**Background**

Harbour operators, marinas and city councils need floating litter removed from basins that are too small or too busy for a crewed boat. They want an unmanned boat that patrols by itself, gathers litter from the surface and brings it back to the quay. About 100 boats a year are planned.

**Goals**

- Sweep a path at least 0.7 m wide and hold at least 120 litres of litter.
- Keep the catch in when the boat stops or goes astern.
- Let the crew take the catch ashore without tools. A full load is 60 kg of wet litter.
- Reach 3 km/h and turn on the spot.
- Run 8 hours at cruising power and recharge within 6 hours.
- See obstacles ahead and to both sides with a lidar 102 mm in diameter and 80 mm high.
- Carry a water probe 45 mm in diameter and 230 mm long, with its tip under water.

**Constraints**

- At most 1.75 m long, 1.2 m wide and 0.65 m high, to fit a small van.
- At most 90 kg empty. Four people carry it, and each grip takes 400 N.
- Works in 0.3 m of fresh or salt water.
- Shell temperatures from -5 to 50 °C.
- A corner takes a 1,000 N push against a quay.
- The litter container stays locked in under a 300 N pull.
- The boat stays afloat when holed.
- Fingers are kept from the propellers to ISO 13857.
- An emergency stop on the boat cuts the drives. Releasing it must not restart them.
- A failed drive is exchanged without opening the hull.

# The design

**Where the litter's weight goes**

The 60 kg load decides the layout. If I lift the catch into the boat, the hull must carry it. Two slim hulls about 1.3 m long and 0.15 m wide at the waterline would sink 0.06 / (2 × 1.3 × 0.15) = 0.15 m, and a stern draught near 0.26 m would pass the 0.3 m limit. A conveyor has the same fault and adds a drive that litter can jam. So the catch stays afloat in a basket between two pontoons, and 60 kg becomes a load only when something is lifted.

A single hull pushing a basket also leaves the catch afloat. But 120 litres at 0.55 × 0.25 m needs 0.87 m of basket, which leaves 0.88 m of hull in the 1.75 m limit. That is a short boat steering a load of its own length. The catamaran lets basket and hull share the length.

The tunnel is 642 mm wide at its roof and flares to 808 mm at the bow. The basket is 540 mm wide inside, and two slotted wings on it spread to about 788 mm. From the flap to the rear wall, and up to that wall's top, it holds 0.54 × 1.04 × 0.247 = 0.139 m³.

Taking the basket up through a deck hatch would cost the deck its middle, where the lidar and electronics go. I draw it out through the bow on two polyethylene rails. Each basket side has a top flange whose lip drops into a groove in the rail, so a loaded side can't bow inward and fall off.

Two catches hold the basket at the bow, each locked by an index plunger. If one catch takes the whole 300 N, its tongue overhangs the keeper by 6 mm. At the plunger's hole that gives at most 300 × 6 / 14 mm³ = 129 MPa, inside the yield of 5052-H32 aluminium. The keeper bends more. In 3 mm sheet one keeper alone would see about 200 MPa and reach its yield, so the bow beam is 4 mm sheet, let 1 mm into the rails: 200 × (3 / 4)² = 113 MPa.

**A mouth that shuts itself**

A motor-driven gate would need a sealed actuator in the litter stream. I hang a slotted flap on two pins low in the mouth, with a foam rod behind it. The rod displaces 0.9 litre, so upright it pushes with 8.9 N at 36.5 mm, or 325 N mm before the flap's own weight is taken off. Flow lays the flap aft, from about 1.7 km/h by estimate. When the boat stops, the flap closes against a sill on the basket floor.

**Shells that knock against quays**

A glass-fibre laminate would be stiffer, but 100 hulls a year means 100 lay-ups, and gelcoat chips on stone. I choose rotomoulded HDPE, 6 mm thick, with drafted walls and generous radii. The deck is 5.2 mm ASA sheet, thermoformed and trimmed. A foam seal between the flanges is squeezed to 3 mm, set by a sleeve on every screw.

Polyethylene moves with heat. The screws that hang the basket's beams sit 262 mm from the centreline, where 30 K moves the roof 262 × 30 × 0.00018 = 1.4 mm. The beams' slots allow 1.75 mm each way. These screws end in blind aluminium blocks on gaskets inside the roof, so water can't follow the threads.

At each corner two acetal rollers turn under a 6 mm stainless plate. A printed nylon chock fills the space between plate and hull wall, so a quay's push reaches the wall and doesn't shear the flange screws.

The basket, beams, guards and cell trays are 5052 sheet, laser-cut, bent and anodised. At this volume they need no tools of their own. Chocks, nozzles, propellers and covers are printed in PA12 for the same reason.

**Two flooded drives**

A rudder steers poorly at 3 km/h and can't turn a stopped boat. Two reversible thrusters 770 mm apart do both jobs. The stern is raised 112 mm to take them, which leaves the 97 mm nozzles 7.5 mm above the keel line.

A dry motor needs a shaft seal, and a gearbox needs another housing. I use a potted outrunner that runs wet, with a 76 mm propeller directly on its bell. Full thrust takes 0.5 N m at 3,300 rpm, or 173 W at the shaft. The motor is rated at 0.5 N m with a peak of 0.8, so full thrust uses the whole rating. The shaft runs in water-lubricated polymer bushes. A 49 N thrust on a 12 mm washer gives 49 / 81 = 0.6 MPa. These bushes are the wearing parts.

Perforated guards surround the nozzles. The rear grid has 8 mm slots between 2 mm bars and stands about 60 mm behind the blades, where the standard asks for 20 mm. I estimate it takes a quarter of the thrust and leaves 37 N a side.

**Power, leads and heat**

Cruising takes 130 W, so 8 hours needs 1,040 Wh. Four 100 Ah lithium iron phosphate cells give 12.8 × 100 = 1,280 Wh, two low in each pontoon. Each pack has a 70 A fuse at its pole, ahead of a 60 A main fuse and a 30 A fuse for each drive.

The electronics sit in a bought sealed box on the tunnel roof. Four aluminium posts carry it and lead its heat through the roof to the middle beam, whose legs hang in the water. I estimate 56 °C inside at full thrust on a hot day.

Every lead meets the box at a keyed socket, so its lid is shut before it goes into the hull. The thruster leads have wet-mate plugs under the stern. Deck leads have slack, so the deck lifts before anything is unplugged.

The stop button opens the contactor's coil circuit and clears a latch. Releasing it only permits a restart.

**Putting it together**

Bulkheads, foam blocks and fittings go into the open hull first, then beams and rails, thrusters, cells and the box. The deck goes on with its sensors already mounted, followed by the rub rail, chocks and rollers. The riveted basket slides in next, and its catches and plungers go on last. To change a thruster, the crew takes off its guard, pulls the plug and undoes four screws from below.

**Against the brief**

- Size: met, 1,570 × 1,090 × 560 mm over rollers, rub rail and lidar.
- Mass: met. The budget is 72 kg, and my running total of parts is nearer 79 kg.
- Sweep and volume: met, 788 mm and 139 litres, as long as the rubber sheets over the basket's hand holes shut. If they stay open, it holds about 107 litres and misses the 120. Litter standing more than about 90 mm out of the water can catch on the tabs under the bow beam.
- Catch kept in: to be tested, at stop and astern.
- Catch ashore without tools: met. A full basket is about 68 kg, so it needs at least three people or a hoist. Bare sheet edges would be a poor hold for that, so each side has two hand holes, 130 × 45 mm, with a rounded rubber profile glued to the upper edge. They lie below the bow beam's tabs and clear of the flap. If two grips take it all, each carries 68 × 9.81 / 2 = 334 N, and the 42 mm of wall above its hole sees 334 × 130 / (4 × 588) = 18 MPa. A hoist's hooks go through the same holes, from a frame as wide as the basket, since slings that lean inward would bend the sides. The aft holes lie about 35 mm under water, just where the catch gathers. Left open, they would let small litter float out, and only 0.54 × 1.04 × 0.191 = 0.107 m³ of it would lie below them. So a slit rubber sheet is riveted over each hole, and a hand or hook pushes through it. Whether the sheet springs shut again is to be tested.
- 3 km/h: missed. I estimate 2.7, give or take 0.3, because the grid costs thrust. I keep the grid. For the low end of that, the motors must be rated for at least 0.5 × (3 / 2.4)² = 0.78 N m at 4,125 rpm, and their room in the nozzles, current, fuses, plugs, heat and running time worked out again.
- Turning on the spot: met by opposed thrust.
- 8 hours: met at 130 W with new cells, using 81% of the charge. Worn to 80%, they hold 1,024 Wh and fall short, so they must be replaced before that. Their loss in the cold is still to be worked out. About 94 W of the 130 go to the drives, for roughly 1.6 km/h. The flap needs about 1.7, so it would stay shut, and gathering litter at cruising power is missed. Its foam rod must lose foam between the straps until tests show it opening at cruising power and still closing at a stop. Full thrust draws about 470 W and lasts 2.7 hours.
- Recharge: met above 0 °C, 100 Ah / 20 A = 5 hours. Colder cells must be warmed first, which takes extra time.
- Lidar view: met ahead and abeam. Abeam, the deck's shoulders hide the water within about 3.5 m. Dead aft, the satellite receiver shades about 14°.
- Probe: met. Its tip is 52 mm above the keel line, in the basket's wake.
- Draught: 258 mm at the stern by estimate, to be tested.
- Salt water: to be tested. Stainless screws in aluminium get insulating paste, but the motors' coated steel runs wet, and its life isn't shown.
- Grips: not shown yet at the flange; the bought handles are to be tested. Each of two bolts takes 200 N. Under the forward handles a 15 mm washer spreads it to 1.4 MPa on the polyethylene; aft, the roller plates and chocks spread it. The bolts stand 22 mm out from the wall, and the flange's bending there must be worked out for 50 °C before release.
- Quay push: missed if the bush is annealed 316, and to be tested once that is mended. The roller's bush sees 1,000 × 11.3 / 84 = 135 MPa, provided its M6 screw keeps it clamped. That takes as much again in preload, so its pressed side sees 270 MPa, and annealed 316 yields at about 205. The bush must be thicker or of cold-drawn bar.
- Basket lock: met, even for a pull at one side, where one catch takes the whole 300 N. Its tongue then sees 129 MPa and its keeper 113 MPa.
- Holed hull: to be tested. 29 litres of foam leave about 13 kg to spare by estimate.
- ISO 13857: met at the rear grid. The guard's 10 mm holes and its front gap still need probing.
- Temperature: to be tested. At the stern corners, 840 mm from the middle, the hull outgrows the deck by about 840 × 30 × 0.00008 = 2.0 mm. Plain 5.5 mm holes in the deck would leave the screws 1.05 mm, so these holes are 8.5 mm, under 15 mm washers or the handles' feet. Even where a roller plate holds the screw, that gives 1.75 + 0.25 = 2.0 mm. Nothing is left for the holes' tolerance, so they must be wider.
- Emergency stop: met by the circuit as planned. The latch on the power board is to be tested.
- Drive exchange: met for a thruster, missed for its speed controller. That is in the box, so the deck must come off. Does that suit you, or must the controllers be reachable from outside? Then a sealed place for them, its cooling and its leads have to be worked out.

The model that follows doesn't have the stronger motors, the trimmed foam rod, the stronger roller bushes, the wider deck holes or controllers that can be reached from outside. The first four must be in before it is released for building, and so must the last, unless you accept that the deck comes off.

design.py (build123d, millimetres) builds the pieces and their assembly, and ends with product, the parts list, where each made piece names the folder of its shop programs. Its other words: bodies: what moves as one, the first standing still; joins: how the copies of a body hold; joints: a tree, each at 0 in the pose drawn; after: joints that move first; holds_by: the pair that keeps a setting, or hand, or load; stops: copies that meet at the end of a range; cables: drawn only; order: each copy with the way it comes from, and how far; show: about six seconds of the product at work; comes_out: pulls right out; carries: the load of its use; yearly: how many are made in a year; spec: the ratings, loads, sizes and flows of such a product; drives: what moves each axis; tools: tool points with their payload; balances: it walks, flies, swims or balances. Part 1 of 4:

FILE: design.py
"""A twin-hull drone that collects floating litter. x runs aft, port is -y, the keels stand on z = 0."""
import functools
import math

from build123d import *


# ---------------------------------------------------------------- shells
WALL, DECK_WALL = 6, 5.2
FLANGE_Z, FLANGE_W, FLANGE_CORNER = 338, 46, 34
SEAL_GAP, SEAL_T, SEAL_W, LIMITER_D, LIMITER_PLAY = 3, 4.5, 32, 14, 0.03  # foam tape, squeezed down to a sleeve on each flange screw
DECK_Z = FLANGE_Z + WALL + SEAL_GAP
DECK_TOP = DECK_Z + DECK_WALL
BEAM_HALF, STEM_X, STEM_Y, BOW_X, STERN_X = 490, -711, 450, -603, 715  # plan at the flange
SIDE_R = (STEM_X ** 2 + (BEAM_HALF - STEM_Y) ** 2) / (2 * (BEAM_HALF - STEM_Y))
BOW_R = (STEM_Y ** 2 + (BOW_X - STEM_X) ** 2) / (2 * (BOW_X - STEM_X))
SIDE_DRAFT, BOW_RAKE, STERN_RAKE, SKIRT_DRAFT = 2, 2.5, 5, 9
EDGE_R, ROOT_R, DECK_ROOT_R, LEDGE_R, DECK_CORNER = 14, 16, 12, 13, 26
DECK_GATHER = 0.9  # radii on the sheet's free side come out so much tighter
CHINE_Z = 80
INNER_CHINE_Z, KEEL_IN, KEEL_OUT = 35, 345, 440  # full bilges keep the mouth about 125 clear of the water
ROOF_Z, TUNNEL_Y, TUNNEL_R, TUNNEL_DRAFT = 300, 321, 11, 1  # tunnel amidships
ROOF_TOP = ROOF_Z + WALL
FACED_WALL = 4.6  # seats in the roof are routed to this, from the moulded face, whatever wall the powder has left
FACED_Z = ROOF_Z + FACED_WALL
MOUTH_X, MOUTH_Y, MOUTH_R, ENTRY_END = -690, 404, 35, -400  # the tunnel flares to the stems
STEM_KEEL_IN, STEM_KEEL_OUT = 419, 432
FOREFOOT_X, FOREFOOT_Z, FOREFOOT_R = -592, 108, 110
CUT_UP_Z, CUT_UP_FROM, CUT_UP_TO, CUT_UP_R = 112, 313, 545, 30  # raised stern over the thruster
CUT_UP_ANGLE = math.degrees(math.atan2(CUT_UP_Z, CUT_UP_TO - CUT_UP_FROM))
LEDGE_Z, DOME_BOW, DOME_TIP, DOME_STERN, DOME_TIP_Y, DOME_HALF = 402, -555, -645, 670, 420, 458
VALLEY_Z, VALLEY_ROUND, SHOULDER_Z, SHOULDER_Y, SHOULDER_R = 455, 40, 486, 395, 14
CHEEK_LEAN, DOME_FULLNESS = 36, 0.2  # the deck is fuller aft than forward
RUB_LIP, RUB_NOSE, RUB_GRIP, RUB_R, RUB_PINCH = 4, 9, 10, 8, 0.3

# ---------------------------------------------------------------- on the flange
M3_FREE, M4_FREE, M5_FREE, M6_FREE = 3.4, 4.5, 5.5, 6.6
PILOT_29, PILOT_42 = 2.3, 3.3  # for tapping screws
WASHER_T, M4_WASHER_T, M6_WASHER_T, WAVE_GAP = 1, 0.8, 1.6, 0.6
GASKET_T, GASKET_SQUEEZE = 2, 0.3  # under the heads of fittings and buttons
ON_GASKET = GASKET_T - GASKET_SQUEEZE
SEALING_WASHER_T, ON_SEALING_WASHER = 2.5, 2.2  # under the nuts of the bolts through the roof
FOAM_RING_T, ROOF_RING_T, LAMP_GASKET_T, ON_LAMP_GASKET = 4, 6, 2, 1.4  # foam, squeezed by 30%, seals the heat posts in box and roof, and the lamps
BOLT_OUT = 22  # bolt line, outside the skirt
DECK_FREE = 8.5  # the deck's holes on that line, since the hull grows under it
SIDE_BOLTS, END_BOLTS, CORNER_BOLT_Y, BOW_CORNER_BOLT_X = (-416, 111, 386), 146, 402, (-677, -582)
HANDLE_X, HANDLE_BOLTS, HANDLE_FEET, HANDLE_SPAN, HANDLE_RISE = (-239, 583), 176, 210, 142, 56
HANDLE_W, HANDLE_FOOT_T, HANDLE_STRAP_T, HANDLE_GRIP_D, HANDLE_GRIP_ARC = 20, 3, 8, 21, 58
BOW_ROLLERS, STERN_ROLLERS = ((-758, 468), (-713, 512)), ((762, 468), (717, 512))
ROLLER_D, ROLLER_H, ROLLER_BORE, ROLLER_EDGE, ROLLER_LEAD = 50, 21.5, 10.2, 2, 0.5
BUSH_D, BUSH_L, BUSH_FLANGE_D, BUSH_FLANGE_T, BUSH_BORE, BUSH_CHAMFER = 10, 24, 18, 2, 6.2, 0.4
ROLLER_PLATE_T, ROLLER_PLATE_W, ROLLER_PLATE_OUT = 6, 28, 12  # its inner edge lies so far outside the skirt
ROLLER_PLATE_Z = FLANGE_Z - RUB_LIP - ROLLER_PLATE_T
CHOCK_H, CHOCK_OUT, CHOCK_END, CHOCK_PLAY = 12, 35, 16, 0.1  # fills the flange's root over each plate, so that a quay pushes on the hull's wall
LAMP_X, LAMP_Z, LAMP_L, LAMP_W, LAMP_H, LAMP_LENS, LAMP_CAP_H, LAMP_SCREWS = 638, 312, 92, 17, 11, 68, 8, 80
CAMERA_Y, CAMERA_Z, CAMERA_THREAD, CAMERA_L = -50, 318, 12, 40
STUB_D, STUB_L, STUB_HOLE, LAMP_STUB_L = 8, 8, 8.5, 16  # M8 connectors on the backs of lamps and camera

# ---------------------------------------------------------------- on the deck
LIDAR_X, LIDAR_Z, LIDAR_D, LIDAR_H, LIDAR_FOOT, LIDAR_CAP = 0, 480, 102, 80, 18, 19
LIDAR_BASE_D, LIDAR_NECK_D, LIDAR_BRIM_Z, LIDAR_BOLT_R, LIDAR_LEAD_Z, GROMMET_W = 138, 92, (461, 468), 58, (472.5, 501), 6
GNSS_X, GNSS_Z, GNSS_D, GNSS_TOP_D, GNSS_H, GNSS_R = 372, 474, 90, 83, 48, 12
GNSS_BASE_D, GNSS_BRIM_T, GNSS_BOLT_R = 128, 6, 54
BASE_WALL, BASE_TOP_T, DOWEL_AT, DOWEL_D, DECK_LEAD_D, DECK_LEAD_X, ACCESS_D = 5, 5, 25, 4, 18, 20, 14
SEAT_T = 4  # brim under a screw's head
STOP_AT, POWER_AT, BUTTON_HOLE = (480, 345), (560, 260), 22.5  # 22 mm panel holes

# ---------------------------------------------------------------- basket and its rails
SHEET, THICK_SHEET, STRAP_T = 2, 3, 1.5
RIVET_HOLE, CLINCH_HOLE = 4.1, 5.4  # for 4 mm blind rivets and M4 clinch nuts
BASKET_HALF, BASKET_FRONT, BASKET_REAR, BASKET_BOTTOM, BASKET_TOP = 272, -606, 500, 6, 291
HANGER_HALF, HANGER_FRONT = 290, -580  # top flange that runs on the rail
HANGER_LIP, HANGER_LEAD = 12, 6  # hooks over the rail's ridge
SIDE_BAYS = ((-568, -505), (-485, -260), (-240, -15), (5, 230), (250, 460))
SIDE_SLOT_Z, SIDE_SLOT_PITCH, SIDE_SLOT_H, SIDE_SLOT_BAR, SIDE_SLOT_ROWS = 56, 27, 19, 9, 8
GRIP_BAYS, GRIP_SLOT_ROWS, GRIP_HOLE, GRIP_Z = SIDE_BAYS[1::3], 5, (130, 45, 12), 245  # hand holes take the place of the upper slots
GRIP_X = [(start + end) / 2 for start, end in GRIP_BAYS]
GRIP_L, GRIP_W, GRIP_OVER, GRIP_UNDER = 104, 10, 10, 4  # edge profile on each hole's upper edge
GRIP_COVER, GRIP_COVER_RIVETS = (164, 68, 7), ((-74, -9), (74, -9), (-74, -54), (0, -54), (74, -54))  # a slit rubber sheet keeps litter in, since the aft holes lie under water
SIDE_SCREW = ((SIDE_BAYS[-2][1] + SIDE_BAYS[-1][0]) / 2, 256)  # a nylon screw high in the last post of each side
FLOOR_T, FLOOR_FLANGE, FLOOR_RIVET_Z, FLOOR_RIVETS = THICK_SHEET, 32, 26, range(-510, 456, 193)
SILL_H, FLOOR_HOLE, FLOOR_PITCH, FLOOR_ROW, FLOOR_MARGIN = 24, 11, 21, 19, 22
REAR_TOP, REAR_FLANGE, REAR_RIVET_X, REAR_RIVET_Z, REAR_RIVET_Y = 256, 28, 482, (62, 150, 238), (-200, 0, 200)
REAR_SLOT_W, REAR_SLOT_PITCH, REAR_SLOTS, REAR_SLOT_H, REAR_SLOT_Z = 13, 22, 23, 88, (94, 196)
GRILLE_Z, GRILLE_H, GRILLE_W, GRILLE_ANGLE, GRILLE_BEND, GRILLE_CORNER = 138, 264, 135, 58, 12, 32
GRILLE_SLOTS, GRILLE_PITCH, GRILLE_SLOT_H, GRILLE_SLOT_FROM, GRILLE_SLOT_TO, GRILLE_END_SLOT_TO = 9, 28.5, 16, 18, 121, 101
GRILLE_LAP, GRILLE_LAP_H, GRILLE_RIVET_X, GRILLE_RIVET_PITCH = 32, 164, -586, 68
PIVOT_X, PIVOT_Z, PIVOT_D, PIVOT_L, PIVOT_BORE, PIVOT_OFF = -558, 68, 8, 40, 8.2, 10
FLAP_HALF, FLAP_ABOVE, FLAP_BELOW, FLAP_LIP, FLAP_LEAN = 255, 186, 52, 16, 25
FLAP_SLOTS, FLAP_SLOT_PITCH, FLAP_SLOT_W = 7, 72, 38
FLAP_UPPER, FLAP_LOWER, FLAP_SHORT = (80, 156), (-34, 26), (98, 6)  # slot rows, from the pivot
BLOCK_L, BLOCK_W, BLOCK_T, BLOCK_R, BLOCK_SCREW_Y, BLOCK_SCREWS = 39, 40, 18, 2, 245, 26
FLOAT_D, FLOAT_FREE_D, FLOAT_L, FLOAT_UP, STRAP_W, STRAP_FOOT, STRAP_RIVETS = 49, 50, 480, 52, 20, 18, 73
STRAP_Y = (-3 * FLAP_SLOT_PITCH, 0, 3 * FLAP_SLOT_PITCH)
FLOAT_BACK = PIVOT_OFF + SHEET + FLOAT_D / 2
SILL_X = PIVOT_X + PIVOT_OFF + SHEET
FLAP_FLAT = math.degrees(math.acos((BASKET_BOTTOM + FLOOR_T + FLOAT_D / 2 + STRAP_T - PIVOT_Z) / math.hypot(FLOAT_UP, FLOAT_BACK)) - math.atan2(FLOAT_BACK, FLOAT_UP))  # the float's straps stand on the floor
BEAM_Z = ROOF_Z - THICK_SHEET
BEAM_X, AFT_BEAM = (-560, -35, 490), (450, 515)  # middle and aft beam
ANCHOR_Y, ANCHOR_SCREWS, ANCHOR_L, ANCHOR_W, ANCHOR_R = 262, 20, 50, 26, 6  # each beam hangs from two blind blocks on gaskets inside the roof
BEAM_SLOT_L = 8.5  # allows for the roof's growth from -5 to 50 C
COOLER_W, COOLER_Z = 260, 125  # the middle beam lies under the electronics, and its legs hang in the water
RAIL_L, RAIL_IN, RAIL_OUT, RAIL_H, RAIL_FLARE, RAIL_MOUTH, RAIL_BOLT_Y = 1100, 276, 310, 27, (30, 3), (12, 2), 301.5
RAIL_PILLAR_D, RAIL_PILLAR_HOLE = 7.1, 8  # M5 clinch standoffs in the beams carry the rails, and take the screws' pull
RAIL_GROOVE, RAIL_GROOVE_Z = (285, 293), 277  # the basket's lip has 3 of play each way
BOW_BEAM_T = 4  # one keeper alone can take the basket's whole pull
BOW_BEAM_Z = ROOF_Z - BOW_BEAM_T
BOW_BEAM_FRONT, BOW_BEAM_REAR, BOW_BEAM_HALF, BOW_BEAM_EAR, BOW_BEAM_EAR_TO, BOW_BEAM_BOLT_Y = (-592, -625), -540, 332, 19, -580, 110
TAB_X, TAB_Y, TAB_W, TAB_Z, STOP_TAB_Z = -601, 190, 46, 263, 236
CATCH_Z, CATCH_L, CATCH_W, CATCH_HEEL, CATCH_SLIT, CATCH_SLIT_Z = 275, 94, 14, 45, 12, 222  # the slit allows for the hull's growth from -5 to 50 C
KEEPER_Y, KEEPER_W = 252, 26  # backs the catch's tongue beside the basket
PLUNGER_D, PLUNGER_THREAD, PLUNGER_PIN, PLUNGER_HOLE, PLUNGER_TRAVEL = 8, 15, 4, 4.5, 4  # an index plunger in the keeper locks the tongue
CATCH_X = TAB_X + BOW_BEAM_T + WASHER_T
BASKET_TRAVEL = BASKET_REAR - BOW_BEAM_FRONT[1] + 10

THRUSTER_X, THRUSTER_Y, THRUSTER_Z = 655, 385, 56
NOZZLE_D, NOZZLE_BORE, NOZZLE_FROM, NOZZLE_TO = 97, 79, -6, 40
PAD_HOLES, PAD_X, PAD_W, PAD_SINK = 19, 18, 30, 6.8  # four M3 on a 19 mm square
HUB_D, HUB_L, SPIGOT_D, SPIGOT_L = 40, 14, 20, 3
TUBE_SEAT, TUBE_D, TUBE_L, TUBE_BORE, TUBE_FLANGE_D, TUBE_FLANGE_T = 12, 11.95, 18.2, 8, 14, 1
ARM_PAD_W, ARM_PAD_FROM, ARM_PAD_TO, ARM_PAD_AFT, ARM_SCREW_X, ARM_SEAT = 8, 34.5, 44, 3, -1.5, 46
NOSE_L, NOSE_SCREW_R, NOSE_SEAT, TAIL_FROM, TAIL_TO = 40, 14.5, 4, 30, 64
STATOR_D, STATOR_FROM, STATOR_TO, PEG_D, PEG_L, PEG_R = 27, 2, 18, 4, 3, 9.5
BELL_D, BELL_BORE, BELL_FROM, BELL_FLOOR, BELL_TO, BELL_SCREW_R = 34, 28, 2, 21, 25, 9
SHAFT_D, SHAFT_SEAT, SHAFT_FROM, SHAFT_GROOVE = 5.95, 5.02, -26, (5, 5)
SHAFT_TO, SHAFT_END_D, CLIP_X, CLIP_D, CLIP_GROOVE = 27.5, 4.9, BELL_TO + 0.05, 4, 0.75  # DIN 6799 clip behind the bell
COLLAR_D, COLLAR_L, COLLAR_X, THRUST_WASHER_X = 12, 8, -24.7, -16.7
PROP_D, PROP_WALL, PROP_X, BLADES, BLADE_T = 76, 2.5, 13, 3, 2.2
BLADE_ROWS = ((13, 22, 48), (22, 31, 35), (31, 36, 26), (39, 32, 21))  # radius, chord, pitch angle
LEAD_SIDE, LEAD_X, LEAD_HOLE, LEAD_ANGLE, LEAD_OPENING = 23, 598, 6.6, 55, 34
PLATE_KNEE = CUT_UP_TO + 6  # clear of the hull's radius
PLATE_HALF, PLATE_AFT, PLATE_SLOPE, PLATE_FLANGE, PLATE_BOLT_X, PLATE_BOLT_Y = 61, 774, 228, 25, (568, 628), 30
BACKING_T, BACKING_MARGIN, BACKING_THREAD, BACKING_DRILLED, M5_CORE = 15, 12, 9.5, 12, 4.2  # its holes are blind, so no water follows the screws
BACKING_GASKET_T, ON_BACKING_GASKET = 3, 2.5
BACKING_Z = CUT_UP_Z + WALL + ON_BACKING_GASKET
GUARD_FRONT, GUARD_AFT, GUARD_TOP, GUARD_RAKE, GUARD_SCREW_Z, GUARD_SCREW_X, GUARD_SCREW_SLOPE = 366, 739, 105, 16, 96, (578, 705), 135
GUARD_HOLE, GUARD_PITCH, GUARD_ROW, GUARD_ROWS, GUARD_PANELS = 10, 14, 12, 6, ((400, 520), (534, 630), (644, 724))
GUARD_HALF, GUARD_FOOT = PLATE_HALF - THICK_SHEET, 2 * SHEET
GRID_SCREW_X, GRID_TOP, GRID_RIVET_IN, GRID_RIVET_Z = 745, 104, 19, 18  # the rear grid is riveted and screwed between the guard's walls
GRID_FLANGE, GRID_EAR, GRID_EAR_H = 14, 28, 20
GRID_SLOTS, GRID_SLOT_W, GRID_SLOT_R = 9, 8, 1.5  # ISO 13857: slots of 8 stand 20 or more from the blades
GRID_PITCH, GRID_RAIL, GRID_BAR = 10, 7, 2  # narrow bars, edge-on to the jet

CELL_L, CELL_W, CELL_H, CELL_POLES, POLE_D, POLE_H = 142, 67, 212, 84, 16, 7  # prismatic LiFePO4, 100 Ah
PACK_Y, TRAY_Z, TRAY_HALF, TRAY_SIDE, TRAY_EAR, PACK_SCREW_X, PACK_SCREW_Y = 404, 42, 34, 45, 17, 154, 24
PAD_T, PAD_SQUEEZED, CELL_STRAP_T, LINK_T = 6, 4.5, 4, 2
CELL_Z = TRAY_Z + SHEET + PAD_SQUEEZED
CELL_TOP = CELL_Z + CELL_H
POLE_Z = CELL_TOP + POLE_H
COVER_L, COVER_H, COVER_WALL, COVER_EAR_T, NOTCH_W, NOTCH_H, LEAD_PITCH = 292, 32, 2, 3, 37, 24, 14
LEAK_X, LEAK_Z, LEAK_THREAD, LEAK_HEAD = 178, 12, 14, 8  # a probe's tip lies just over each keel
BULKHEAD_T, BULKHEAD_PILOT, LIMBER_Z, WELD_GAP = 12, 18, 22, 0.8  # an extruded fillet on both faces bridges the gap
BULKHEAD_ARM_Y, BULKHEAD_POST_Y, BULKHEAD_ARM_H = 250, 364, 20
GROOVE_W, GROOVE_FROM, GROOVE_L, GROOVE_R = BULKHEAD_T + 0.4, BULKHEAD_ARM_Y - 6, 80, 5.5  # a blind groove in the roof locates the arm
FOAMS = {"bow": ((-540, -240), (90, 290)), "stern": ((200, 540), (125, 270))}  # x and z of the blocks that keep a holed boat afloat
FOAM_SQUEEZE = 2
DRAIN_X, DRAIN_UP, DRAIN_HOLE = 270, 22, 16.5  # up the inner bilge from the keel
BOX_X, BOX_L, BOX_W, BOX_H, BOX_WALL, LID_H, BOX_POST = -110, 300, 400, 90, 3, 12, 16
POST_X, POST_Y, POST_L, POST_D, POST_SPIGOT, POST_FLANGE_D, POST_HOLE = 60, 175, 30, 24, 8.8, 40, 25  # four posts carry the box, and lead its heat through the roof
POST_THREAD, POST_DRILLED, POST_CHAMFER, POST_SINK = 10.5, 12, 0.5, 11.4
POST_ROOF_HOLE, POST_SEAT_D = 27, 44  # the roof grows under the posts
ON_BOX_RING = (POST_SPIGOT - BOX_WALL) / 2
BOX_Z = ROOF_Z + POST_L - POST_SPIGOT + ON_BOX_RING
SPREADER_T, SPREADER_L, SPREADER_W = 5, 280, 384
SPREADER_Z = BOX_WALL + ON_BOX_RING + SPREADER_T
ENTRY_Z, SOCKET_H, SOCKET_SPIGOT, SOCKET_HOLE = 68, 4, 9, 12.2
CONNECTORS = {"signal": (12, 17, 13, 42, 5.4), "motor": (20, 26, 18, 55, 6.4), "power": (28, 34, 18, 65, 13)}  # thread, the socket's flats and length behind its flange, the plug's length and bore
SMALL_PLUG = (STUB_D, 30, 4.7)
ENTRIES = {  # in the box's sides: connector, x and side
    "port pack": ("power", -112, -1), "isolator": ("power", -58, -1), "port motor": ("motor", -12, -1), "port balance": ("signal", 35, -1), "port leak": ("signal", 88, -1),
    "starboard pack": ("power", -112, 1), "charge": ("motor", -58, 1), "starboard motor": ("motor", -12, 1), "starboard balance": ("signal", 35, 1), "starboard leak": ("signal", 88, 1)}
SOCKETS = {"camera": -140, "probe": -100, "lidar": -60, "receiver": -20, "power": 55, "stop": 88, "port lamps": 121, "starboard lamps": 154}  # in its aft wall: y
BOARD_AT, BOARD_L, BOARD_W, BOARD_T, BOARD_R, BOARD_HOLES, STANDOFF_H = (70, 105), 80, 140, 1.6, 3, (70, 130), 8
BOARD_PLUGS = {"supply": (-31, -47), "coil": (-33, -24), "autopilot": (-33, 0), "computer": (-33, 24), "router": (-33, 44), **{n: (33, SOCKETS[n] - BOARD_AT[1]) for n in ("power", "stop", "port lamps", "starboard lamps")}}
EAR_L, EAR_T, PORT_H = 10, 3, 5
MODULES = {  # middle, size, and the terminals on top
    "Computer": ((70, -100), (90, 100, 28), {"camera": (30, -40), "probe": (30, 0), "lidar": (30, 40), "supply": (-36, 40), "autopilot": (-36, 20), "router": (-36, 0)}),
    "Autopilot": ((70, -5), (80, 44, 20), {"receiver": (30, -15), "board": (5, 14), "computer": (5, -14), "radio": (-15, -14), "battery": (-15, 14), "port": (-32, -14), "starboard": (-32, 14),
                                           "port leak": (18, -14), "starboard leak": (18, 14)}),
    "Radio receiver": ((-20, -48), (30, 44, 12), {"autopilot": (0, 10)}),
    "Router": ((-15, 40), (60, 76, 25), {"supply": (18, 26), "computer": (18, -26)}),
    "Speed controller": ((-12, -140), (36, 76, 24), {"motor": (0, -18), "plus": (-9, 29), "minus": (9, 29), "signal": (10, 8)}),
    "Main fuse": ((-100, -132), (32, 70, 26), {"in": (0, -18), "out": (0, 24), "logic": (0, 6), "charge": (9, -6)}),
    "Contactor": ((-88, -42), (52, 52, 36), {"in": (0, -16), "out": (0, 14), "coil": (17, -3)}),
    "Drive fuses": ((-57, -125), (32, 56, 26), {"in": (0, 18), "port": (8, -12), "starboard": (-8, -12)}),
    "Battery management unit": ((-88, 100), (72, 130, 18), {"cells": (-17, 50), "charge": (30, 50), "starboard balance": (27, 28), "port balance": (12, -4), "data": (27, 10), "port": (0, -54), "starboard": (26, -20),
                                                            "logic": (26, -40), "plus": (-19, 0)})}
PROBE_X, PROBE_D, PROBE_Z, PROBE_L = 600, 45, 52, 230
HOLDER_WALL, HOLDER_H, HOLDER_FLANGE_T, HOLDER_BOLT_Y, HOLDER_CLAMP_Z, HOLDER_CLAMP_X, HOLDER_EAR = 5, 66, 8, 40, -54, 34, 7
TRANSOM_Y, TRANSOM_Z, VENT_Y = 370, 300, 418
ISOLATOR_D, ISOLATOR_DEEP, ISOLATOR_BARREL, ISOLATOR_POLES, ISOLATOR_TURN = 40, 36, 18, 20, 90
WET_SOCKET_L, PROBE_SOCKET_L, PROBE_PIN_D, PROBE_PIN_L, HULL_SOCKET_H, ELBOW_L, ELBOW_TAIL = 46, 25, 8, 10, 10, 28, 18  # the thruster's plug seats on any wall up to 10

UP, DOWN = (Align.CENTER, Align.CENTER, Align.MIN), (Align.CENTER, Align.CENTER, Align.MAX)
SIDES = (-1, 1)  # port, starboard


# ================================================================ geometry
def sin(a):
    return math.sin(math.radians(a))


def cos(a):
    return math.cos(math.radians(a))


def tan(a):
    return math.tan(math.radians(a))


def side_y(x, out=0.0):
    """Half breadth at x of the flange's root line, moved outward by out."""
    return BEAM_HALF - SIDE_R + math.sqrt((SIDE_R + out) ** 2 - x * x)


def bow_x(y, out=0.0):
    return BOW_X - BOW_R + math.sqrt((BOW_R - out) ** 2 - y * y)


def plan(z, side, bow, stern, corner):
    """The boat's outline: bowed sides, hollow bow and straight stern, each moved outward."""
    x, aft = STEM_X, STERN_X + stern
    for _ in range(20):
        y = side_y(x, side)
        x = bow_x(y, bow)
    with BuildSketch(Plane.XY.offset(z)) as outline:
        with BuildLine():
            ThreePointArc((x, -y), (0, -side_y(0, side)), (aft, -side_y(aft, side)))
            Line((aft, -side_y(aft, side)), (aft, side_y(aft, side)))
            ThreePointArc((aft, side_y(aft, side)), (0, side_y(0, side)), (x, y))
            ThreePointArc((x, y), (bow_x(0, bow), 0), (x, -y))
        make_face()
        if corner:
            fillet(outline.vertices(), corner)
    return outline.sketch


def rim(z, out):
    """An outline parallel to the flange's edge."""
    return plan(z, out, out, out, max(FLANGE_CORNER + out - FLANGE_W, 8 + out / 2))


def shifted(points, gaps):
    """A chain of straight lines, each moved to its left by its gap."""
    lines = []
    for a, b, gap in zip(points, points[1:], gaps):
        way = (Vector(b) - Vector(a)).normalized()
        lines.append((Vector(a) + Vector(-way.Y, way.X) * gap, way))
    corners = [p + u * ((q - p).cross(v).Z / u.cross(v).Z) for (p, u), (q, v) in zip(lines, lines[1:])]
    return [(p.X, p.Y) for p in (lines[0][0], *corners, lines[-1][0] + Vector(points[-1]) - Vector(points[-2]))]


def corner_arc(before, at, after, radius):
    """Start, middle and end of the arc that rounds a corner."""
    at = Vector(at)
    a, b = (Vector(before) - at).normalized(), (Vector(after) - at).normalized()
    half = math.acos(a.dot(b)) / 2
    return at + a * radius / math.tan(half), at + (a + b).normalized() * (radius / math.sin(half) - radius), at + b * radius / math.tan(half)


def rounded(points, radii):
    """A closed outline through the corners, each with its radius."""
    arcs = [corner_arc(points[k - 1], p, points[(k + 1) % len(points)], r) for k, (p, r) in enumerate(zip(points, radii))]
    edges = []
    for arc, following, radius in zip(arcs, arcs[1:] + arcs[:1], radii):
        if radius:
            edges.append(Edge.make_three_point_arc(*arc))
        edges.append(Edge.make_line(arc[2], following[0]))
    return Wire(edges)


def outline_face(points, radii):
    face = Face(rounded(points, radii if isinstance(radii, list) else [radii] * len(points)))
    return face if face.normal_at().Z > 0 else -face


def seat(origin, normal=(0, 0, 1)):
    """The place of a screw or fitting whose axis is the normal."""
    return Plane(origin=origin, z_dir=normal).location


def lifted(place, by):
    return place * Pos(0, 0, by)


def turned_over(place, through=0):
    """The same axis, from the other side of a wall."""
    return place * Pos(0, 0, -through) * Rot(180, 0, 0)


def drills(holes, depth=WALL):
    """Drill bodies for a list of (place, diameter), through a wall under the place."""
    return [lifted(place, -depth - 1) * Solid.make_cylinder(d / 2, depth + 2) for place, d in holes]


def fold(sheet, a, b, angle, thick, radius=None):
    """A bend along the edge a to b of a sheet that lies on the plane, its metal to the left of that edge.
    Gives the bend, and the plane of the leg that follows: x along the edge from its middle, y along the leg."""
    a, b, radius = sheet.from_local_coords(a), sheet.from_local_coords(b), radius or thick
    along, up = (b - a).normalized(), sheet.z_dir
    axis = Axis(a + up * (thick + radius if angle > 0 else -radius), -along if angle > 0 else along)
    bend = Solid.revolve(Face(Wire.make_polygon([a, b, b + up * thick, a + up * thick])), abs(angle), axis)
    middle = Vertex(*((a + b) / 2)).rotate(axis, abs(angle)).center()
    return bend, Plane(origin=middle, x_dir=-along, z_dir=up.rotate(Axis((0, 0, 0), axis.direction), abs(angle)))


# ================================================================ where things stand on the shells
def flange_bolts():
    return [(x, s * side_y(x, BOLT_OUT)) for s in SIDES for x in SIDE_BOLTS] + [(x, s * END_BOLTS) for s in SIDES for x in (bow_x(END_BOLTS, BOLT_OUT), STERN_X + BOLT_OUT)]


def handle_place(x, s):
    """A handle stands on the chord between its two bolts."""
    a, b = (Vector(end, s * side_y(end, BOLT_OUT), DECK_TOP) for end in (x - HANDLE_BOLTS / 2, x + HANDLE_BOLTS / 2))
    return Plane(origin=(a + b) / 2, x_dir=b - a, z_dir=(0, 0, 1)).location


def handle_bolt(x, s, end):
    at = (handle_place(x, s) * Pos(end * HANDLE_BOLTS / 2, 0)).position
    return at.X, at.Y


def roller_plate_bolts(stern):
    """The three bolts of a starboard roller plate, from the boat's end round to its side; aft, the last two are the handle's."""
    if stern:
        return [(STERN_X + BOLT_OUT, CORNER_BOLT_Y), *(handle_bolt(HANDLE_X[1], 1, end) for end in (1, -1))]
    return [(bow_x(CORNER_BOLT_Y, BOLT_OUT), CORNER_BOLT_Y), *((x, side_y(x, BOLT_OUT)) for x in BOW_CORNER_BOLT_X)]


HANDLE_ONLY_BOLTS, SHARED_BOLTS = ([handle_bolt(x, s, end) for s in SIDES for end in (-1, 1)] for x in HANDLE_X)
CORNER_BOLTS = [(x, s * y) for s in SIDES for x, y in roller_plate_bolts(False) + roller_plate_bolts(True)[:1]]
FLANGE_HOLES = flange_bolts() + CORNER_BOLTS + HANDLE_ONLY_BOLTS + SHARED_BOLTS


def side_seat(x, s, z):
    """On the hull's side: z outward, x along the boat."""
    out = -(FLANGE_Z - z) * tan(SIDE_DRAFT)
    slope = x / (SIDE_R + out)
    way = Vector(slope, s * math.sqrt(1 - slope ** 2))
    return Plane(origin=(x, s * side_y(x, out), z), x_dir=(s * way.Y, -s * way.X, 0), z_dir=way * cos(SIDE_DRAFT) - Vector(0, 0, sin(SIDE_DRAFT))).location


def bow_seat(y, z):
    out = -(FLANGE_Z - z) * tan(BOW_RAKE)
    slope = y / (BOW_R - out)
    return seat((bow_x(y, out), y, z), Vector(-math.sqrt(1 - slope ** 2), -slope) * cos(BOW_RAKE) - Vector(0, 0, sin(BOW_RAKE)))


def transom_seat(y, z):
    return seat((STERN_X - (FLANGE_Z - z) * tan(STERN_RAKE), y, z), (cos(STERN_RAKE), 0, -sin(STERN_RAKE)))


def bilge_seat(x, s, up):
    """On a pontoon's inner bilge, so far up its slope from the keel."""
    slope = Vector(0, s * (TUNNEL_Y + (ROOF_Z - INNER_CHINE_Z) * tan(TUNNEL_DRAFT) - KEEL_IN), INNER_CHINE_Z).normalized()
    return seat(Vector(x, s * KEEL_IN) + slope * up, (0, -s * slope.Z, s * slope.Y))


def dome_z(x, y):
    """The deck's top: arched lengthwise, with a shallow valley between the shoulders."""
    front = DOME_BOW + (DOME_TIP - DOME_BOW) * (y / DOME_TIP_Y) ** 2
    u = (2 * x - front - DOME_STERN) / (DOME_STERN - front)
    outward = (math.hypot(y, VALLEY_ROUND) - VALLEY_ROUND) / (math.hypot(SHOULDER_Y, VALLEY_ROUND) - VALLEY_ROUND)
    crown = VALLEY_Z - LEDGE_Z + (SHOULDER_Z - VALLEY_Z) * outward
    return LEDGE_Z + crown * (1 - u * u) * (1 + DOME_FULLNESS * (u + u * u))


def dome_normal(x, y):
    return Vector(dome_z(x - 0.5, y) - dome_z(x + 0.5, y), dome_z(x, y - 0.5) - dome_z(x, y + 0.5), 1).normalized()


def deck_seat(x, y):
    return seat((x, y, dome_z(x, y)), dome_normal(x, y))


def base_bolts(x, radius):
    return [deck_seat(x + radius * cos(a), radius * sin(a)) for a in (45, 135, 225, 315)]


LAMPS = [side_seat(end * LAMP_X, s, LAMP_Z) for s in SIDES for end in (-1, 1)]
LAMP_SCREW_SEATS = [lamp * Pos(end * LAMP_SCREWS / 2, 0) for lamp in LAMPS for end in (-1, 1)]
RAIL_BOLTS = [(x, s * RAIL_BOLT_Y) for s in SIDES for x in BEAM_X]
ANCHORS = [(x, s * ANCHOR_Y) for s in SIDES for x in BEAM_X]
ANCHOR_BOLTS = [(x + end * ANCHOR_SCREWS / 2, y) for x, y in ANCHORS for end in (-1, 1)]
BOW_BEAM_BOLTS = [(BEAM_X[0], s * BOW_BEAM_BOLT_Y) for s in SIDES]
HOLDER_BOLTS = [(PROBE_X, s * HOLDER_BOLT_Y) for s in SIDES]
PLATE_BOLTS = [(x, s * PLATE_BOLT_Y) for x in PLATE_BOLT_X for s in SIDES]
BULKHEAD_GROOVES = [(end * PACK_SCREW_X, s * (GROOVE_FROM + GROOVE_L / 2)) for s in SIDES for end in (-1, 1)]
POSTS = [(end * POST_X, s * POST_Y) for end in (-1, 1) for s in SIDES]  # about the box's middle
POST_AT = [(BOX_X + x, y) for x, y in POSTS]
THRUSTER_OUTLETS, PROBE_OUTLET = [seat((LEAD_X, s * THRUSTER_Y + LEAD_SIDE, CUT_UP_Z), (0, 0, -1)) for s in SIDES], seat((PROBE_X, 0, ROOF_Z), (0, 0, -1))
DRAINS = [bilge_seat(DRAIN_X, s, DRAIN_UP) for s in SIDES]
ISOLATOR_SEAT, CHARGE_SOCKET, VENT = (transom_seat(y, TRANSOM_Z) for y in (-TRANSOM_Y, TRANSOM_Y, VENT_Y))
CAMERA = bow_seat(CAMERA_Y, CAMERA_Z)
BASE_BOLTS = base_bolts(LIDAR_X, LIDAR_BOLT_R) + base_bolts(GNSS_X, GNSS_BOLT_R)
BUTTON_SEATS = [deck_seat(*STOP_AT), deck_seat(*POWER_AT)]
STOP, POWER = (lifted(place, ON_GASKET) for place in BUTTON_SEATS)

# holes that the jig drills, each from its outer face
HULL_HOLES = [
    *((seat((x, y, ROOF_Z), (0, 0, -1)), M5_FREE) for x, y in ANCHOR_BOLTS + BOW_BEAM_BOLTS + HOLDER_BOLTS),
    *((seat((x, s * THRUSTER_Y + y, CUT_UP_Z), (0, 0, -1)), M5_FREE) for s in SIDES for x, y in PLATE_BOLTS),
    *((place, STUB_HOLE) for place in LAMPS), *((place, PILOT_29) for place in LAMP_SCREW_SEATS),
    *((place, DRAIN_HOLE) for place in DRAINS + THRUSTER_OUTLETS), (PROBE_OUTLET, SOCKET_HOLE), (VENT, SOCKET_HOLE), (CHARGE_SOCKET, 20.5), (ISOLATOR_SEAT, BUTTON_HOLE)]
DECK_HOLES = [*((place, M4_FREE) for place in BASE_BOLTS), *((place, BUTTON_HOLE) for place in BUTTON_SEATS),
              *((Pos(x + off, 0, dome_z(x + off, 0)), d) for x in (LIDAR_X, GNSS_X) for off, d in ((0, ACCESS_D), (DECK_LEAD_X, DECK_LEAD_D)))]


# ================================================================ hull and deck
def core_plan(z):
    return plan(z, *(-(FLANGE_Z - z) * tan(a) - EDGE_R / cos(a) for a in (SIDE_DRAFT, BOW_RAKE, STERN_RAKE)), 0)


def bottom_line(x, inset):
    """Half a section of the underside at x: roof, tunnel wall, inner chine, keel and outer bilge; and the tunnel's radius."""
    entry = max(0.0, (ENTRY_END - x) / (ENTRY_END - MOUTH_X))
    flare, slope = entry ** 2, 2 * entry * (MOUTH_Y - TUNNEL_Y) / (ENTRY_END - MOUTH_X)
    wall = TUNNEL_Y + (MOUTH_Y - TUNNEL_Y) * flare
    keel_in, keel_out = KEEL_IN + (STEM_KEEL_IN - KEEL_IN) * flare, KEEL_OUT + (STEM_KEEL_OUT - KEEL_OUT) * flare
    chine = side_y(x, -(FLANGE_Z - CHINE_Z) * tan(SIDE_DRAFT))
    corners = [(0, ROOF_Z), (wall, ROOF_Z), (wall + (ROOF_Z - INNER_CHINE_Z) * tan(TUNNEL_DRAFT), INNER_CHINE_Z), (keel_in, 0), (keel_out, 0), (3 * chine - 2 * keel_out + 6, 3 * CHINE_Z)]
    gaps = [inset, inset * math.hypot(1, slope), inset * math.hypot(1, 0.7 * slope), inset, inset]
    return shifted(corners, gaps), TUNNEL_R + (MOUTH_R - TUNNEL_R) * flare + inset


def at_height(a, b, z):
    """The (y, z) point of the line through a and b."""
    return a[0] + (b[0] - a[0]) * (z - a[1]) / (b[1] - a[1]), z


def tunnel_section(x):
    (_, roof, chine, keel, _, _), radius = bottom_line(x, EDGE_R)
    half = [roof, chine, at_height(chine, keel, 0)]
    return rounded([(x, y, z) for y, z in half] + [(x, -y, z) for y, z in half[::-1]], [radius, 0, 0, 0, 0, radius])


def bilge_section(x):
    keel, bilge = bottom_line(x, EDGE_R)[0][-2:]
    return Wire.make_polygon([(x, y, z) for y, z in (at_height(keel, bilge, 0), at_height(keel, bilge, 2 * CHINE_Z), (700, 2 * CHINE_Z), (700, 0))])


def hull_core():
    """The hull less its edge radius all round, with sharp edges; both of its skins are offset from this."""
    stations = range(-695, 710, 70)
    with BuildPart() as core:
        loft([core_plan(EDGE_R), core_plan(FLANGE_Z + 40)], ruled=True)
        add(Solid.make_loft([tunnel_section(x) for x in stations]), mode=Mode.SUBTRACT)
        bilge = Solid.make_loft([bilge_section(x) for x in stations])
        add([bilge, bilge.mirror(Plane.XZ)], mode=Mode.SUBTRACT)
        with BuildSketch(Plane.XZ):
            run = CUT_UP_TO - CUT_UP_FROM
            cut_up = shifted([(CUT_UP_FROM - run / 4, -CUT_UP_Z / 4), (CUT_UP_TO, CUT_UP_Z), (800, CUT_UP_Z)], [EDGE_R, EDGE_R])
            add(outline_face([*cut_up, (800, -40)], [0, CUT_UP_R + EDGE_R, 0, 0]))
            with Locations((FOREFOOT_X, FOREFOOT_Z)):
                Rectangle(150, 150, align=Align.MAX)
                Circle(FOREFOOT_R - EDGE_R, mode=Mode.SUBTRACT)
        extrude(amount=600, both=True, mode=Mode.SUBTRACT)
    return core.part.solid()


def inner_edges(part, z):
    """Round the opening of the flat face at this height."""
    return part.faces().filter_by(Plane.XY).filter_by(lambda face: abs(face.center().Z - z) < 0.01)[0].inner_wires()[0].edges()


@functools.cache
def hull_body(inset):
    with BuildPart() as body:
        skin = hull_core().offset_3d([], EDGE_R - inset, tolerance=0.001)
        add(Solid(Shell(skin.faces().sort_by(Axis((0, 0, 0), (3, 2, 1))))))
        extrude(rim(FLANGE_Z + inset, FLANGE_W + 30), 80)
        fillet(inner_edges(body.part, FLANGE_Z + inset), ROOT_R + inset)
    return body.part


def make_hull():
    with BuildPart() as hull:
        add(hull_body(0))
        add(hull_body(WALL), mode=Mode.SUBTRACT)
        extrude(rim(-1, FLANGE_W), FLANGE_Z + WALL + 2, mode=Mode.INTERSECT)
        add(drills([(Pos(x, y, FLANGE_Z + WALL), M6_FREE) for x, y in FLANGE_HOLES] + HULL_HOLES + [(CAMERA, CAMERA_THREAD)]), mode=Mode.SUBTRACT)  # wide in the flange, since the hull grows more than the deck
        with BuildSketch(Plane.XY.offset(FACED_Z)):
            with Locations(*POST_AT):
                Circle(POST_SEAT_D / 2)
            with Locations(*BULKHEAD_GROOVES):
                RectangleRounded(GROOVE_W, GROOVE_L, GROOVE_R)
        extrude(amount=WALL, mode=Mode.SUBTRACT)
        with Locations(*((x, y, FACED_Z) for x, y in POST_AT)):
            Hole(POST_ROOF_HOLE / 2, WALL)
    return hull.part


def skirt_plan(z, inset):
    out = -(z - DECK_TOP) * tan(SKIRT_DRAFT) - inset / cos(SKIRT_DRAFT)
    return plan(z, out, out, out, DECK_CORNER + out)


def dome_section(x, inset):
    """Across the deck at x: a leaning cheek, the shoulder's radius and the dished top, to both sides."""
    def top(y):
        return dome_z(x, y) - inset / dome_normal(x, y).Z

    def cheek(z):
        return DOME_HALF - (DOME_HALF - DOME_TIP_Y) * (x / DOME_TIP) ** 2 - (z - LEDGE_Z) * tan(CHEEK_LEAN) - inset / cos(CHEEK_LEAN)

    shoulder, foot = SHOULDER_Y, (x, cheek(DECK_Z), DECK_Z)
    for _ in range(8):
        shoulder = cheek(top(shoulder))
    arc = corner_arc(foot, (x, shoulder, top(shoulder)), (x, shoulder - 10, top(shoulder - 10)), SHOULDER_R - inset - (DECK_GATHER if inset else 0))
    shares = (0, 0.06, 0.14, 0.3, 0.6, 1)
    half = [Vector(x, share * arc[2].Y, top(share * arc[2].Y)) for share in shares[:-1]] + [arc[2]]
    other = lambda p: Vector(Vector(p).X, -Vector(p).Y, Vector(p).Z)
    across = [other(p) for p in half[:0:-1]] + half
    return Wire([Edge.make_line(foot, arc[0]), Edge.make_three_point_arc(*arc), Edge.make_spline(across[::-1], parameters=[-t for t in shares[:0:-1]] + list(shares)),
                 Edge.make_three_point_arc(*map(other, arc[::-1])), Edge.make_line(other(arc[0]), other(foot)), Edge.make_line(other(foot), foot)])


@functools.cache
def dome(inset):
    return Solid.make_loft([dome_section(x, inset) for x in range(-685, 696, 92)])


@functools.cache
def deck_body(inset):
    gather = DECK_GATHER if inset else 0
    with BuildPart() as body:
        loft([skirt_plan(DECK_Z - 10, inset), skirt_plan(LEDGE_Z - inset, inset)], ruled=True)
        fillet(body.faces().sort_by(Axis.Z)[-1].edges(), LEDGE_R - inset - gather / 2)
        add(dome(inset).split(Plane.XY.offset(LEDGE_Z - inset - 1)))
        extrude(rim(DECK_TOP - inset, FLANGE_W + 30), -20)
        fillet(inner_edges(body.part, LEDGE_Z - inset), DECK_ROOT_R + inset - 3.5 * gather)
        fillet(inner_edges(body.part, DECK_TOP - inset), DECK_ROOT_R + inset - 1.4 * gather)
    return body.part


def make_deck():
    with BuildPart() as deck:
        add(deck_body(0))
        add(deck_body(DECK_WALL), mode=Mode.SUBTRACT)
        extrude(rim(DECK_Z - 1, FLANGE_W), 200, mode=Mode.INTERSECT)
        add(drills([(Pos(x, y, DECK_TOP), DECK_FREE) for x, y in FLANGE_HOLES] + DECK_HOLES, DECK_WALL), mode=Mode.SUBTRACT)
    return deck.part


def make_flange_seal():
    with BuildPart() as seal:
        extrude(rim(0, BOLT_OUT + SEAL_W / 2), SEAL_T)
        extrude(rim(0, BOLT_OUT - SEAL_W / 2), SEAL_T, mode=Mode.SUBTRACT)
        with Locations(*FLANGE_HOLES):
            Hole(LIMITER_D / 2 - 0.25)  # grips the sleeves
    return seal.part


def make_rub_rail():
    with BuildPart() as rail:
        extrude(rim(FLANGE_Z - RUB_LIP, FLANGE_W + RUB_NOSE), DECK_TOP - FLANGE_Z + 2 * RUB_LIP)
        fillet(rail.edges().filter_by(Plane.XY), RUB_R)
        extrude(rim(FLANGE_Z - 10, FLANGE_W - RUB_GRIP), 40, mode=Mode.SUBTRACT)
        extrude(rim(FLANGE_Z + RUB_PINCH, FLANGE_W), DECK_TOP - FLANGE_Z - 2 * RUB_PINCH, mode=Mode.SUBTRACT)
    return rail.part


# ================================================================ fittings of the flange
def make_handle():
    radius = ((HANDLE_SPAN / 2) ** 2 + HANDLE_RISE ** 2) / (2 * HANDLE_RISE)
    centre = HANDLE_RISE - radius
    with BuildPart() as handle:
        with BuildSketch(Plane.XZ):
            with Locations((0, centre)):
                Circle(radius + HANDLE_STRAP_T / 2)
            Rectangle(HANDLE_FEET, 2 * HANDLE_FOOT_T)
            with Locations((0, centre)):
                Circle(radius - HANDLE_STRAP_T / 2, mode=Mode.SUBTRACT)
            Rectangle(HANDLE_FEET + 2, 200, align=(Align.CENTER, Align.MAX), mode=Mode.SUBTRACT)
        extrude(amount=HANDLE_W / 2, both=True)
        with BuildSketch(Plane(origin=(0, 0, centre), x_dir=(0, 1, 0), z_dir=(cos(HANDLE_GRIP_ARC), 0, sin(HANDLE_GRIP_ARC)))):
            with Locations((0, radius)):
                RectangleRounded(HANDLE_W + 4, HANDLE_GRIP_D - 2, 7)
        revolve(axis=Axis((0, 0, centre), (0, 1, 0)), revolution_arc=2 * HANDLE_GRIP_ARC)
        with GridLocations(HANDLE_BOLTS, 0, 2, 1):
            Hole(M5_FREE / 2)
    return handle.part


def make_roller_plate(stern):
    """Starboard, about its middle plane: turned over, it serves to port."""
    bolts, rollers = roller_plate_bolts(stern), STERN_ROLLERS if stern else BOW_ROLLERS
    chain = [bolts[0], *rollers, *bolts[1:]]
    with BuildPart() as plate:
        with BuildSketch():
            for a, b in zip(chain, chain[1:]):
                SlotCenterPoint((Vector(a) + Vector(b)) / 2, b, ROLLER_PLATE_W)
            add(outline_face(chain, 0))
            add(rim(0, ROLLER_PLATE_OUT), mode=Mode.SUBTRACT)
        extrude(amount=ROLLER_PLATE_T / 2, both=True)
        with Locations(*bolts):
            Hole(M5_FREE / 2)
        with Locations(*rollers):
            Hole(3)  # M6
    return plate.part


def make_bow_roller_plate():
    return make_roller_plate(False)


def make_stern_roller_plate():
    return make_roller_plate(True)


def make_chock(stern, s):
    """Its back is the hull's own shape; the roller plate lies under its pad, and against its skirt."""
    bolts = [(x, s * y) for x, y in roller_plate_bolts(stern)]
    end = 1 if stern else -1
    with BuildPart() as chock:
        extrude(rim(FLANGE_Z, CHOCK_OUT), -RUB_LIP)
        extrude(rim(FLANGE_Z, ROLLER_PLATE_OUT - CHOCK_PLAY), -CHOCK_H)
        with BuildSketch(Plane.XY.offset(FLANGE_Z)):
            with Locations((bolts[-1][0] - end * CHOCK_END, bolts[0][1] - s * CHOCK_END)):
                Rectangle(BEAM_HALF, BEAM_HALF, align=tuple(Align.MIN if way > 0 else Align.MAX for way in (end, s)))
        extrude(amount=-CHOCK_H, mode=Mode.INTERSECT)
        add(hull_body(0), mode=Mode.SUBTRACT)
        add(drills([(Pos(x, y, FLANGE_Z), M5_FREE) for x, y in bolts], RUB_LIP), mode=Mode.SUBTRACT)
    return chock.part


def make_port_bow_chock():
    return make_chock(False, -1)


def make_starboard_bow_chock():
    return make_chock(False, 1)


def make_port_stern_chock():
    return make_chock(True, -1)


def make_starboard_stern_chock():
    return make_chock(True, 1)


def make_roller():
    with BuildPart() as roller:
        Cylinder(ROLLER_D / 2, ROLLER_H, align=UP)
        fillet(roller.edges().filter_by(GeomType.CIRCLE), ROLLER_EDGE)
        Hole(ROLLER_BORE / 2)
        chamfer(roller.edges().filter_by(GeomType.CIRCLE).group_by(SortBy.RADIUS)[1], ROLLER_LEAD)
    return roller.part


def make_roller_bush():
    with BuildPart() as bush:
        Cylinder(BUSH_FLANGE_D / 2, BUSH_FLANGE_T, align=UP)
        Cylinder(BUSH_D / 2, BUSH_L, align=UP)
        chamfer(bush.edges().group_by(Axis.Z)[-1], BUSH_CHAMFER)
        Hole(BUSH_BORE / 2)
    return bush.part


def make_lamp_housing():
    with BuildPart() as housing:
        with BuildSketch():
            RectangleRounded(LAMP_L, LAMP_W, 4)
        extrude(amount=LAMP_CAP_H)
        fillet(housing.edges().group_by(Axis.Z)[-1], 1.5)
        with Locations((0, 0, 2)):
            Box(LAMP_LENS, LAMP_W + 2, LAMP_H, align=UP, mode=Mode.SUBTRACT)
        with GridLocations(LAMP_SCREWS, 0, 2, 1):
            Hole(1.6)
        Cylinder(STUB_D / 2, LAMP_STUB_L, align=DOWN)
    return housing.part

def make_lamp_gasket():
    with BuildPart() as gasket:
        with BuildSketch():
            RectangleRounded(LAMP_L, LAMP_W, 4)
            Circle(STUB_HOLE / 2, mode=Mode.SUBTRACT)
            with GridLocations(LAMP_SCREWS, 0, 2, 1):
                Circle(1.4, mode=Mode.SUBTRACT)
        extrude(amount=LAMP_GASKET_T)
    return gasket.part


def make_lamp_lens():
    with BuildPart() as lens:
        with Locations((0, 0, 2)):
            Box(LAMP_LENS, LAMP_W, LAMP_H - 2, align=UP)
        fillet(lens.edges().filter_by(Axis.X).group_by(Axis.Z)[-1], 6)
    return lens.part


# ================================================================ fittings of the deck
def make_sensor_base(x, top, neck, brim, bolt_r, lidar):
    """A hollow plinth whose underside is the deck's own shape."""
    with BuildPart() as base:
        if lidar:
            with BuildSketch(Plane.XZ.shift_origin((x, 0, 0))):
                add(outline_face([(0, VALLEY_Z - 10), (brim / 2, VALLEY_Z - 10), (brim / 2, LIDAR_BRIM_Z[0]), (neck / 2, LIDAR_BRIM_Z[1]), (neck / 2, top), (0, top)], [0, 0, 2, 3, 0, 0]))
            revolve(axis=Axis((x, 0, 0), (0, 0, 1)))
        else:
            with Locations(lifted(deck_seat(x, 0), GNSS_BRIM_T + 2)):
                Cylinder(brim / 2, 16, align=DOWN)
            fillet(base.edges().sort_by(Axis.Z)[-1], 2)
            with Locations((x, 0, top)):
                Cylinder(neck / 2, top - dome_z(x, 0), align=DOWN)
        with Locations((x, 0, top - BASE_TOP_T)):
            Cylinder(neck / 2 - BASE_WALL, 60, align=DOWN, mode=Mode.SUBTRACT)
        add(dome(0), mode=Mode.SUBTRACT)
        with Locations(*(lifted(place, SEAT_T) for place in base_bolts(x, bolt_r))):
            Cylinder(4.4, 10, align=UP, mode=Mode.SUBTRACT)
            Cylinder(M4_FREE / 2, 16, mode=Mode.SUBTRACT)
        with Locations((x, 0, top)):
            Cylinder(M6_FREE / 2, 3 * BASE_TOP_T, mode=Mode.SUBTRACT)
            with GridLocations(0, 2 * DOWEL_AT, 1, 2):
                Cone(DOWEL_D / 2, DOWEL_D / 2 - 0.4, 3, align=UP)
        with Locations((x + DECK_LEAD_X, 0, top)):
            Cylinder(DECK_LEAD_D / 2, 3 * BASE_TOP_T, mode=Mode.SUBTRACT)  # passes the plug
        if lidar:
            extrude(Plane.YZ.offset(x + DECK_LEAD_X) * Pos(0, LIDAR_LEAD_Z[0]) * lead_slot(GROMMET_W), brim / 2, mode=Mode.SUBTRACT)  # the lead is laid in from above
    return base.part


def lead_slot(wide):
    """About the lidar's lead, and open to the top of its base."""
    with BuildSketch() as slot:
        Circle(wide / 2)
        Rectangle(wide, LIDAR_Z - LIDAR_LEAD_Z[0] + (wide - GROMMET_W), align=(Align.CENTER, Align.MIN))
    return slot.sketch


def make_grommet():
    with BuildPart() as grommet:
        extrude(Plane.YZ.offset(-BASE_WALL - 1) * lead_slot(GROMMET_W + 0.3), BASE_WALL + 2)
        Cylinder(2.25, 20, rotation=(0, 90, 0), mode=Mode.SUBTRACT)
    return grommet.part


def make_lidar_base():
    return make_sensor_base(LIDAR_X, LIDAR_Z, LIDAR_NECK_D, LIDAR_BASE_D, LIDAR_BOLT_R, True)


def make_receiver_base():
    return make_sensor_base(GNSS_X, GNSS_Z, GNSS_D, GNSS_BASE_D, GNSS_BOLT_R, False)


def sensor_foot_holes():
    """One M6 and two dowel holes in a sensor's foot."""
    return [Solid.make_cylinder(3, 12), *(Pos(0, s * DOWEL_AT) * Solid.make_cylinder(DOWEL_D / 2 + 0.15, 4) for s in SIDES)]


def make_lidar_housing():
    with BuildPart() as housing:
        Cylinder(LIDAR_D / 2, LIDAR_H, align=UP)
        fillet(housing.edges().filter_by(GeomType.CIRCLE), 2.5)
        with BuildSketch(Plane.XY.offset(LIDAR_FOOT)):
            Circle(LIDAR_D)
            Circle(LIDAR_D / 2 - 4, mode=Mode.SUBTRACT)
        extrude(amount=LIDAR_H - LIDAR_FOOT - LIDAR_CAP, mode=Mode.SUBTRACT)
        add(sensor_foot_holes(), mode=Mode.SUBTRACT)
    return housing.part


def make_lidar_window():
    with BuildPart() as window:
        with BuildSketch(Plane.XY.offset(LIDAR_FOOT)):
            Circle(LIDAR_D / 2 - 0.5)
            Circle(LIDAR_D / 2 - 4, mode=Mode.SUBTRACT)
        extrude(amount=LIDAR_H - LIDAR_FOOT - LIDAR_CAP)
    return window.part


def make_satellite_receiver():
    with BuildPart() as receiver:
        Cone(GNSS_D / 2, GNSS_TOP_D / 2, GNSS_H, align=UP)
        fillet(receiver.edges().sort_by(Axis.Z)[-1], GNSS_R)
        add(sensor_foot_holes(), mode=Mode.SUBTRACT)
    return receiver.part


STOP_COLLAR_D, STOP_COLLAR_H, STOP_HEAD_D, STOP_HEAD_H, STOP_RISE, STOP_TRAVEL, STOP_BARREL, STOP_DEEP = 29.5, 14, 32, 14, 40, 5, 14, 48
POWER_HEAD_D, POWER_HEAD_H, POWER_BUTTON_D, POWER_TRAVEL, POWER_DEEP = 28, 2.2, 17, 3, 30


def make_stop_body():
    with BuildPart() as body:
        Cylinder(STOP_COLLAR_D / 2, STOP_COLLAR_H, align=UP)
        fillet(body.edges().group_by(Axis.Z)[-1], 2)
        Cylinder(11, STOP_BARREL, align=DOWN)
        with Locations((0, 0, STOP_COLLAR_H)):
            Cylinder(9.15, STOP_TRAVEL + 2, align=DOWN, mode=Mode.SUBTRACT)
    return body.part


def make_stop_head():
    with BuildPart() as head:
        with Locations((0, 0, STOP_RISE)):
            Cylinder(STOP_HEAD_D / 2, STOP_HEAD_H, align=DOWN)
            fillet(head.edges().group_by(Axis.Z)[-1], 6)
            fillet(head.edges().group_by(Axis.Z)[0], 3)
            Cylinder(9, STOP_RISE - STOP_COLLAR_H + 2, align=DOWN)
    return head.part


def make_stop_contacts():
    with BuildPart() as contacts:
        with Locations((0, 0, -STOP_BARREL)):
            Box(STOP_COLLAR_D, STOP_COLLAR_D, 6, align=DOWN)
            fillet(contacts.edges().filter_by(Axis.Z), 2)
            Box(10, 38, STOP_DEEP - STOP_BARREL, align=DOWN)
        with Locations((0, -14, -STOP_DEEP), (0, 14, -STOP_DEEP)):
            Cylinder(3.2, 6, mode=Mode.SUBTRACT)  # terminals
    return contacts.part


def make_button_nut():
    with BuildPart() as nut:
        Cylinder(14.5, 6, align=UP)
        with PolarLocations(14.5, 12):
            Hole(1.5)
        Hole(11)
    return nut.part


def make_power_button_body():
    with BuildPart() as body:
        Cylinder(POWER_HEAD_D / 2, POWER_HEAD_H, align=UP)
        chamfer(body.edges().group_by(Axis.Z)[-1], 1)
        Cylinder(11, 16, align=DOWN)
        Cylinder(9.5, POWER_DEEP, align=DOWN)
        with Locations((0, 0, POWER_HEAD_H)):
            Cylinder(POWER_BUTTON_D / 2 + 0.1, 6 + POWER_TRAVEL, align=DOWN, mode=Mode.SUBTRACT)
    return body.part


def make_power_button():
    with BuildPart() as button:
        with Locations((0, 0, POWER_HEAD_H + 0.3)):
            Cylinder(POWER_BUTTON_D / 2, 6.3, align=DOWN)
        fillet(button.edges().group_by(Axis.Z)[-1], 0.5)
    return button.part


# ================================================================ rails, beams and catches
def rail_plans():
    """The rail's outline, its wall outboard of the groove, and the ridge that the basket hangs on; corners run clockwise."""
    half, (run, flare), (mouth_run, mouth) = RAIL_L / 2, RAIL_FLARE, RAIL_MOUTH
    inner = [(half, RAIL_IN + flare), (half - run, RAIL_IN), (run - half, RAIL_IN), (-half, RAIL_IN + flare)]
    groove = lambda y, wider: [(-half, y + wider), (mouth_run - half, y), (half - mouth_run, y), (half, y + wider)]
    outer = [(-half, RAIL_OUT), (half, RAIL_OUT)]
    return outer + inner, outer + groove(RAIL_GROOVE[1], mouth)[::-1], groove(RAIL_GROOVE[0], -mouth) + inner


def make_starboard_rail():
    """About its middle, outer edge toward +y, top on z = 0; the thicker bow beam is let into its front end."""
    with BuildPart() as rail:
        for corners, top in zip(rail_plans(), (RAIL_GROOVE_Z, BEAM_Z, BASKET_TOP - SHEET)):
            with BuildSketch(Plane.XY.offset(-RAIL_H)):
                add(outline_face(corners, 0))
            extrude(amount=top - BEAM_Z + RAIL_H)
        with Locations(*((x - BEAM_X[1], RAIL_BOLT_Y) for x in BEAM_X)):
            Hole(RAIL_PILLAR_HOLE / 2)
        with Locations((BOW_BEAM_REAR + 1 - BEAM_X[1], RAIL_OUT, BOW_BEAM_Z - BEAM_Z)):
            Box(60, 60, 10, align=(Align.MAX, Align.CENTER, Align.MIN), mode=Mode.SUBTRACT)
    return rail.part


def make_port_rail():
    with BuildPart() as rail:
        mirror(make_starboard_rail(), Plane.XZ)
    return rail.part
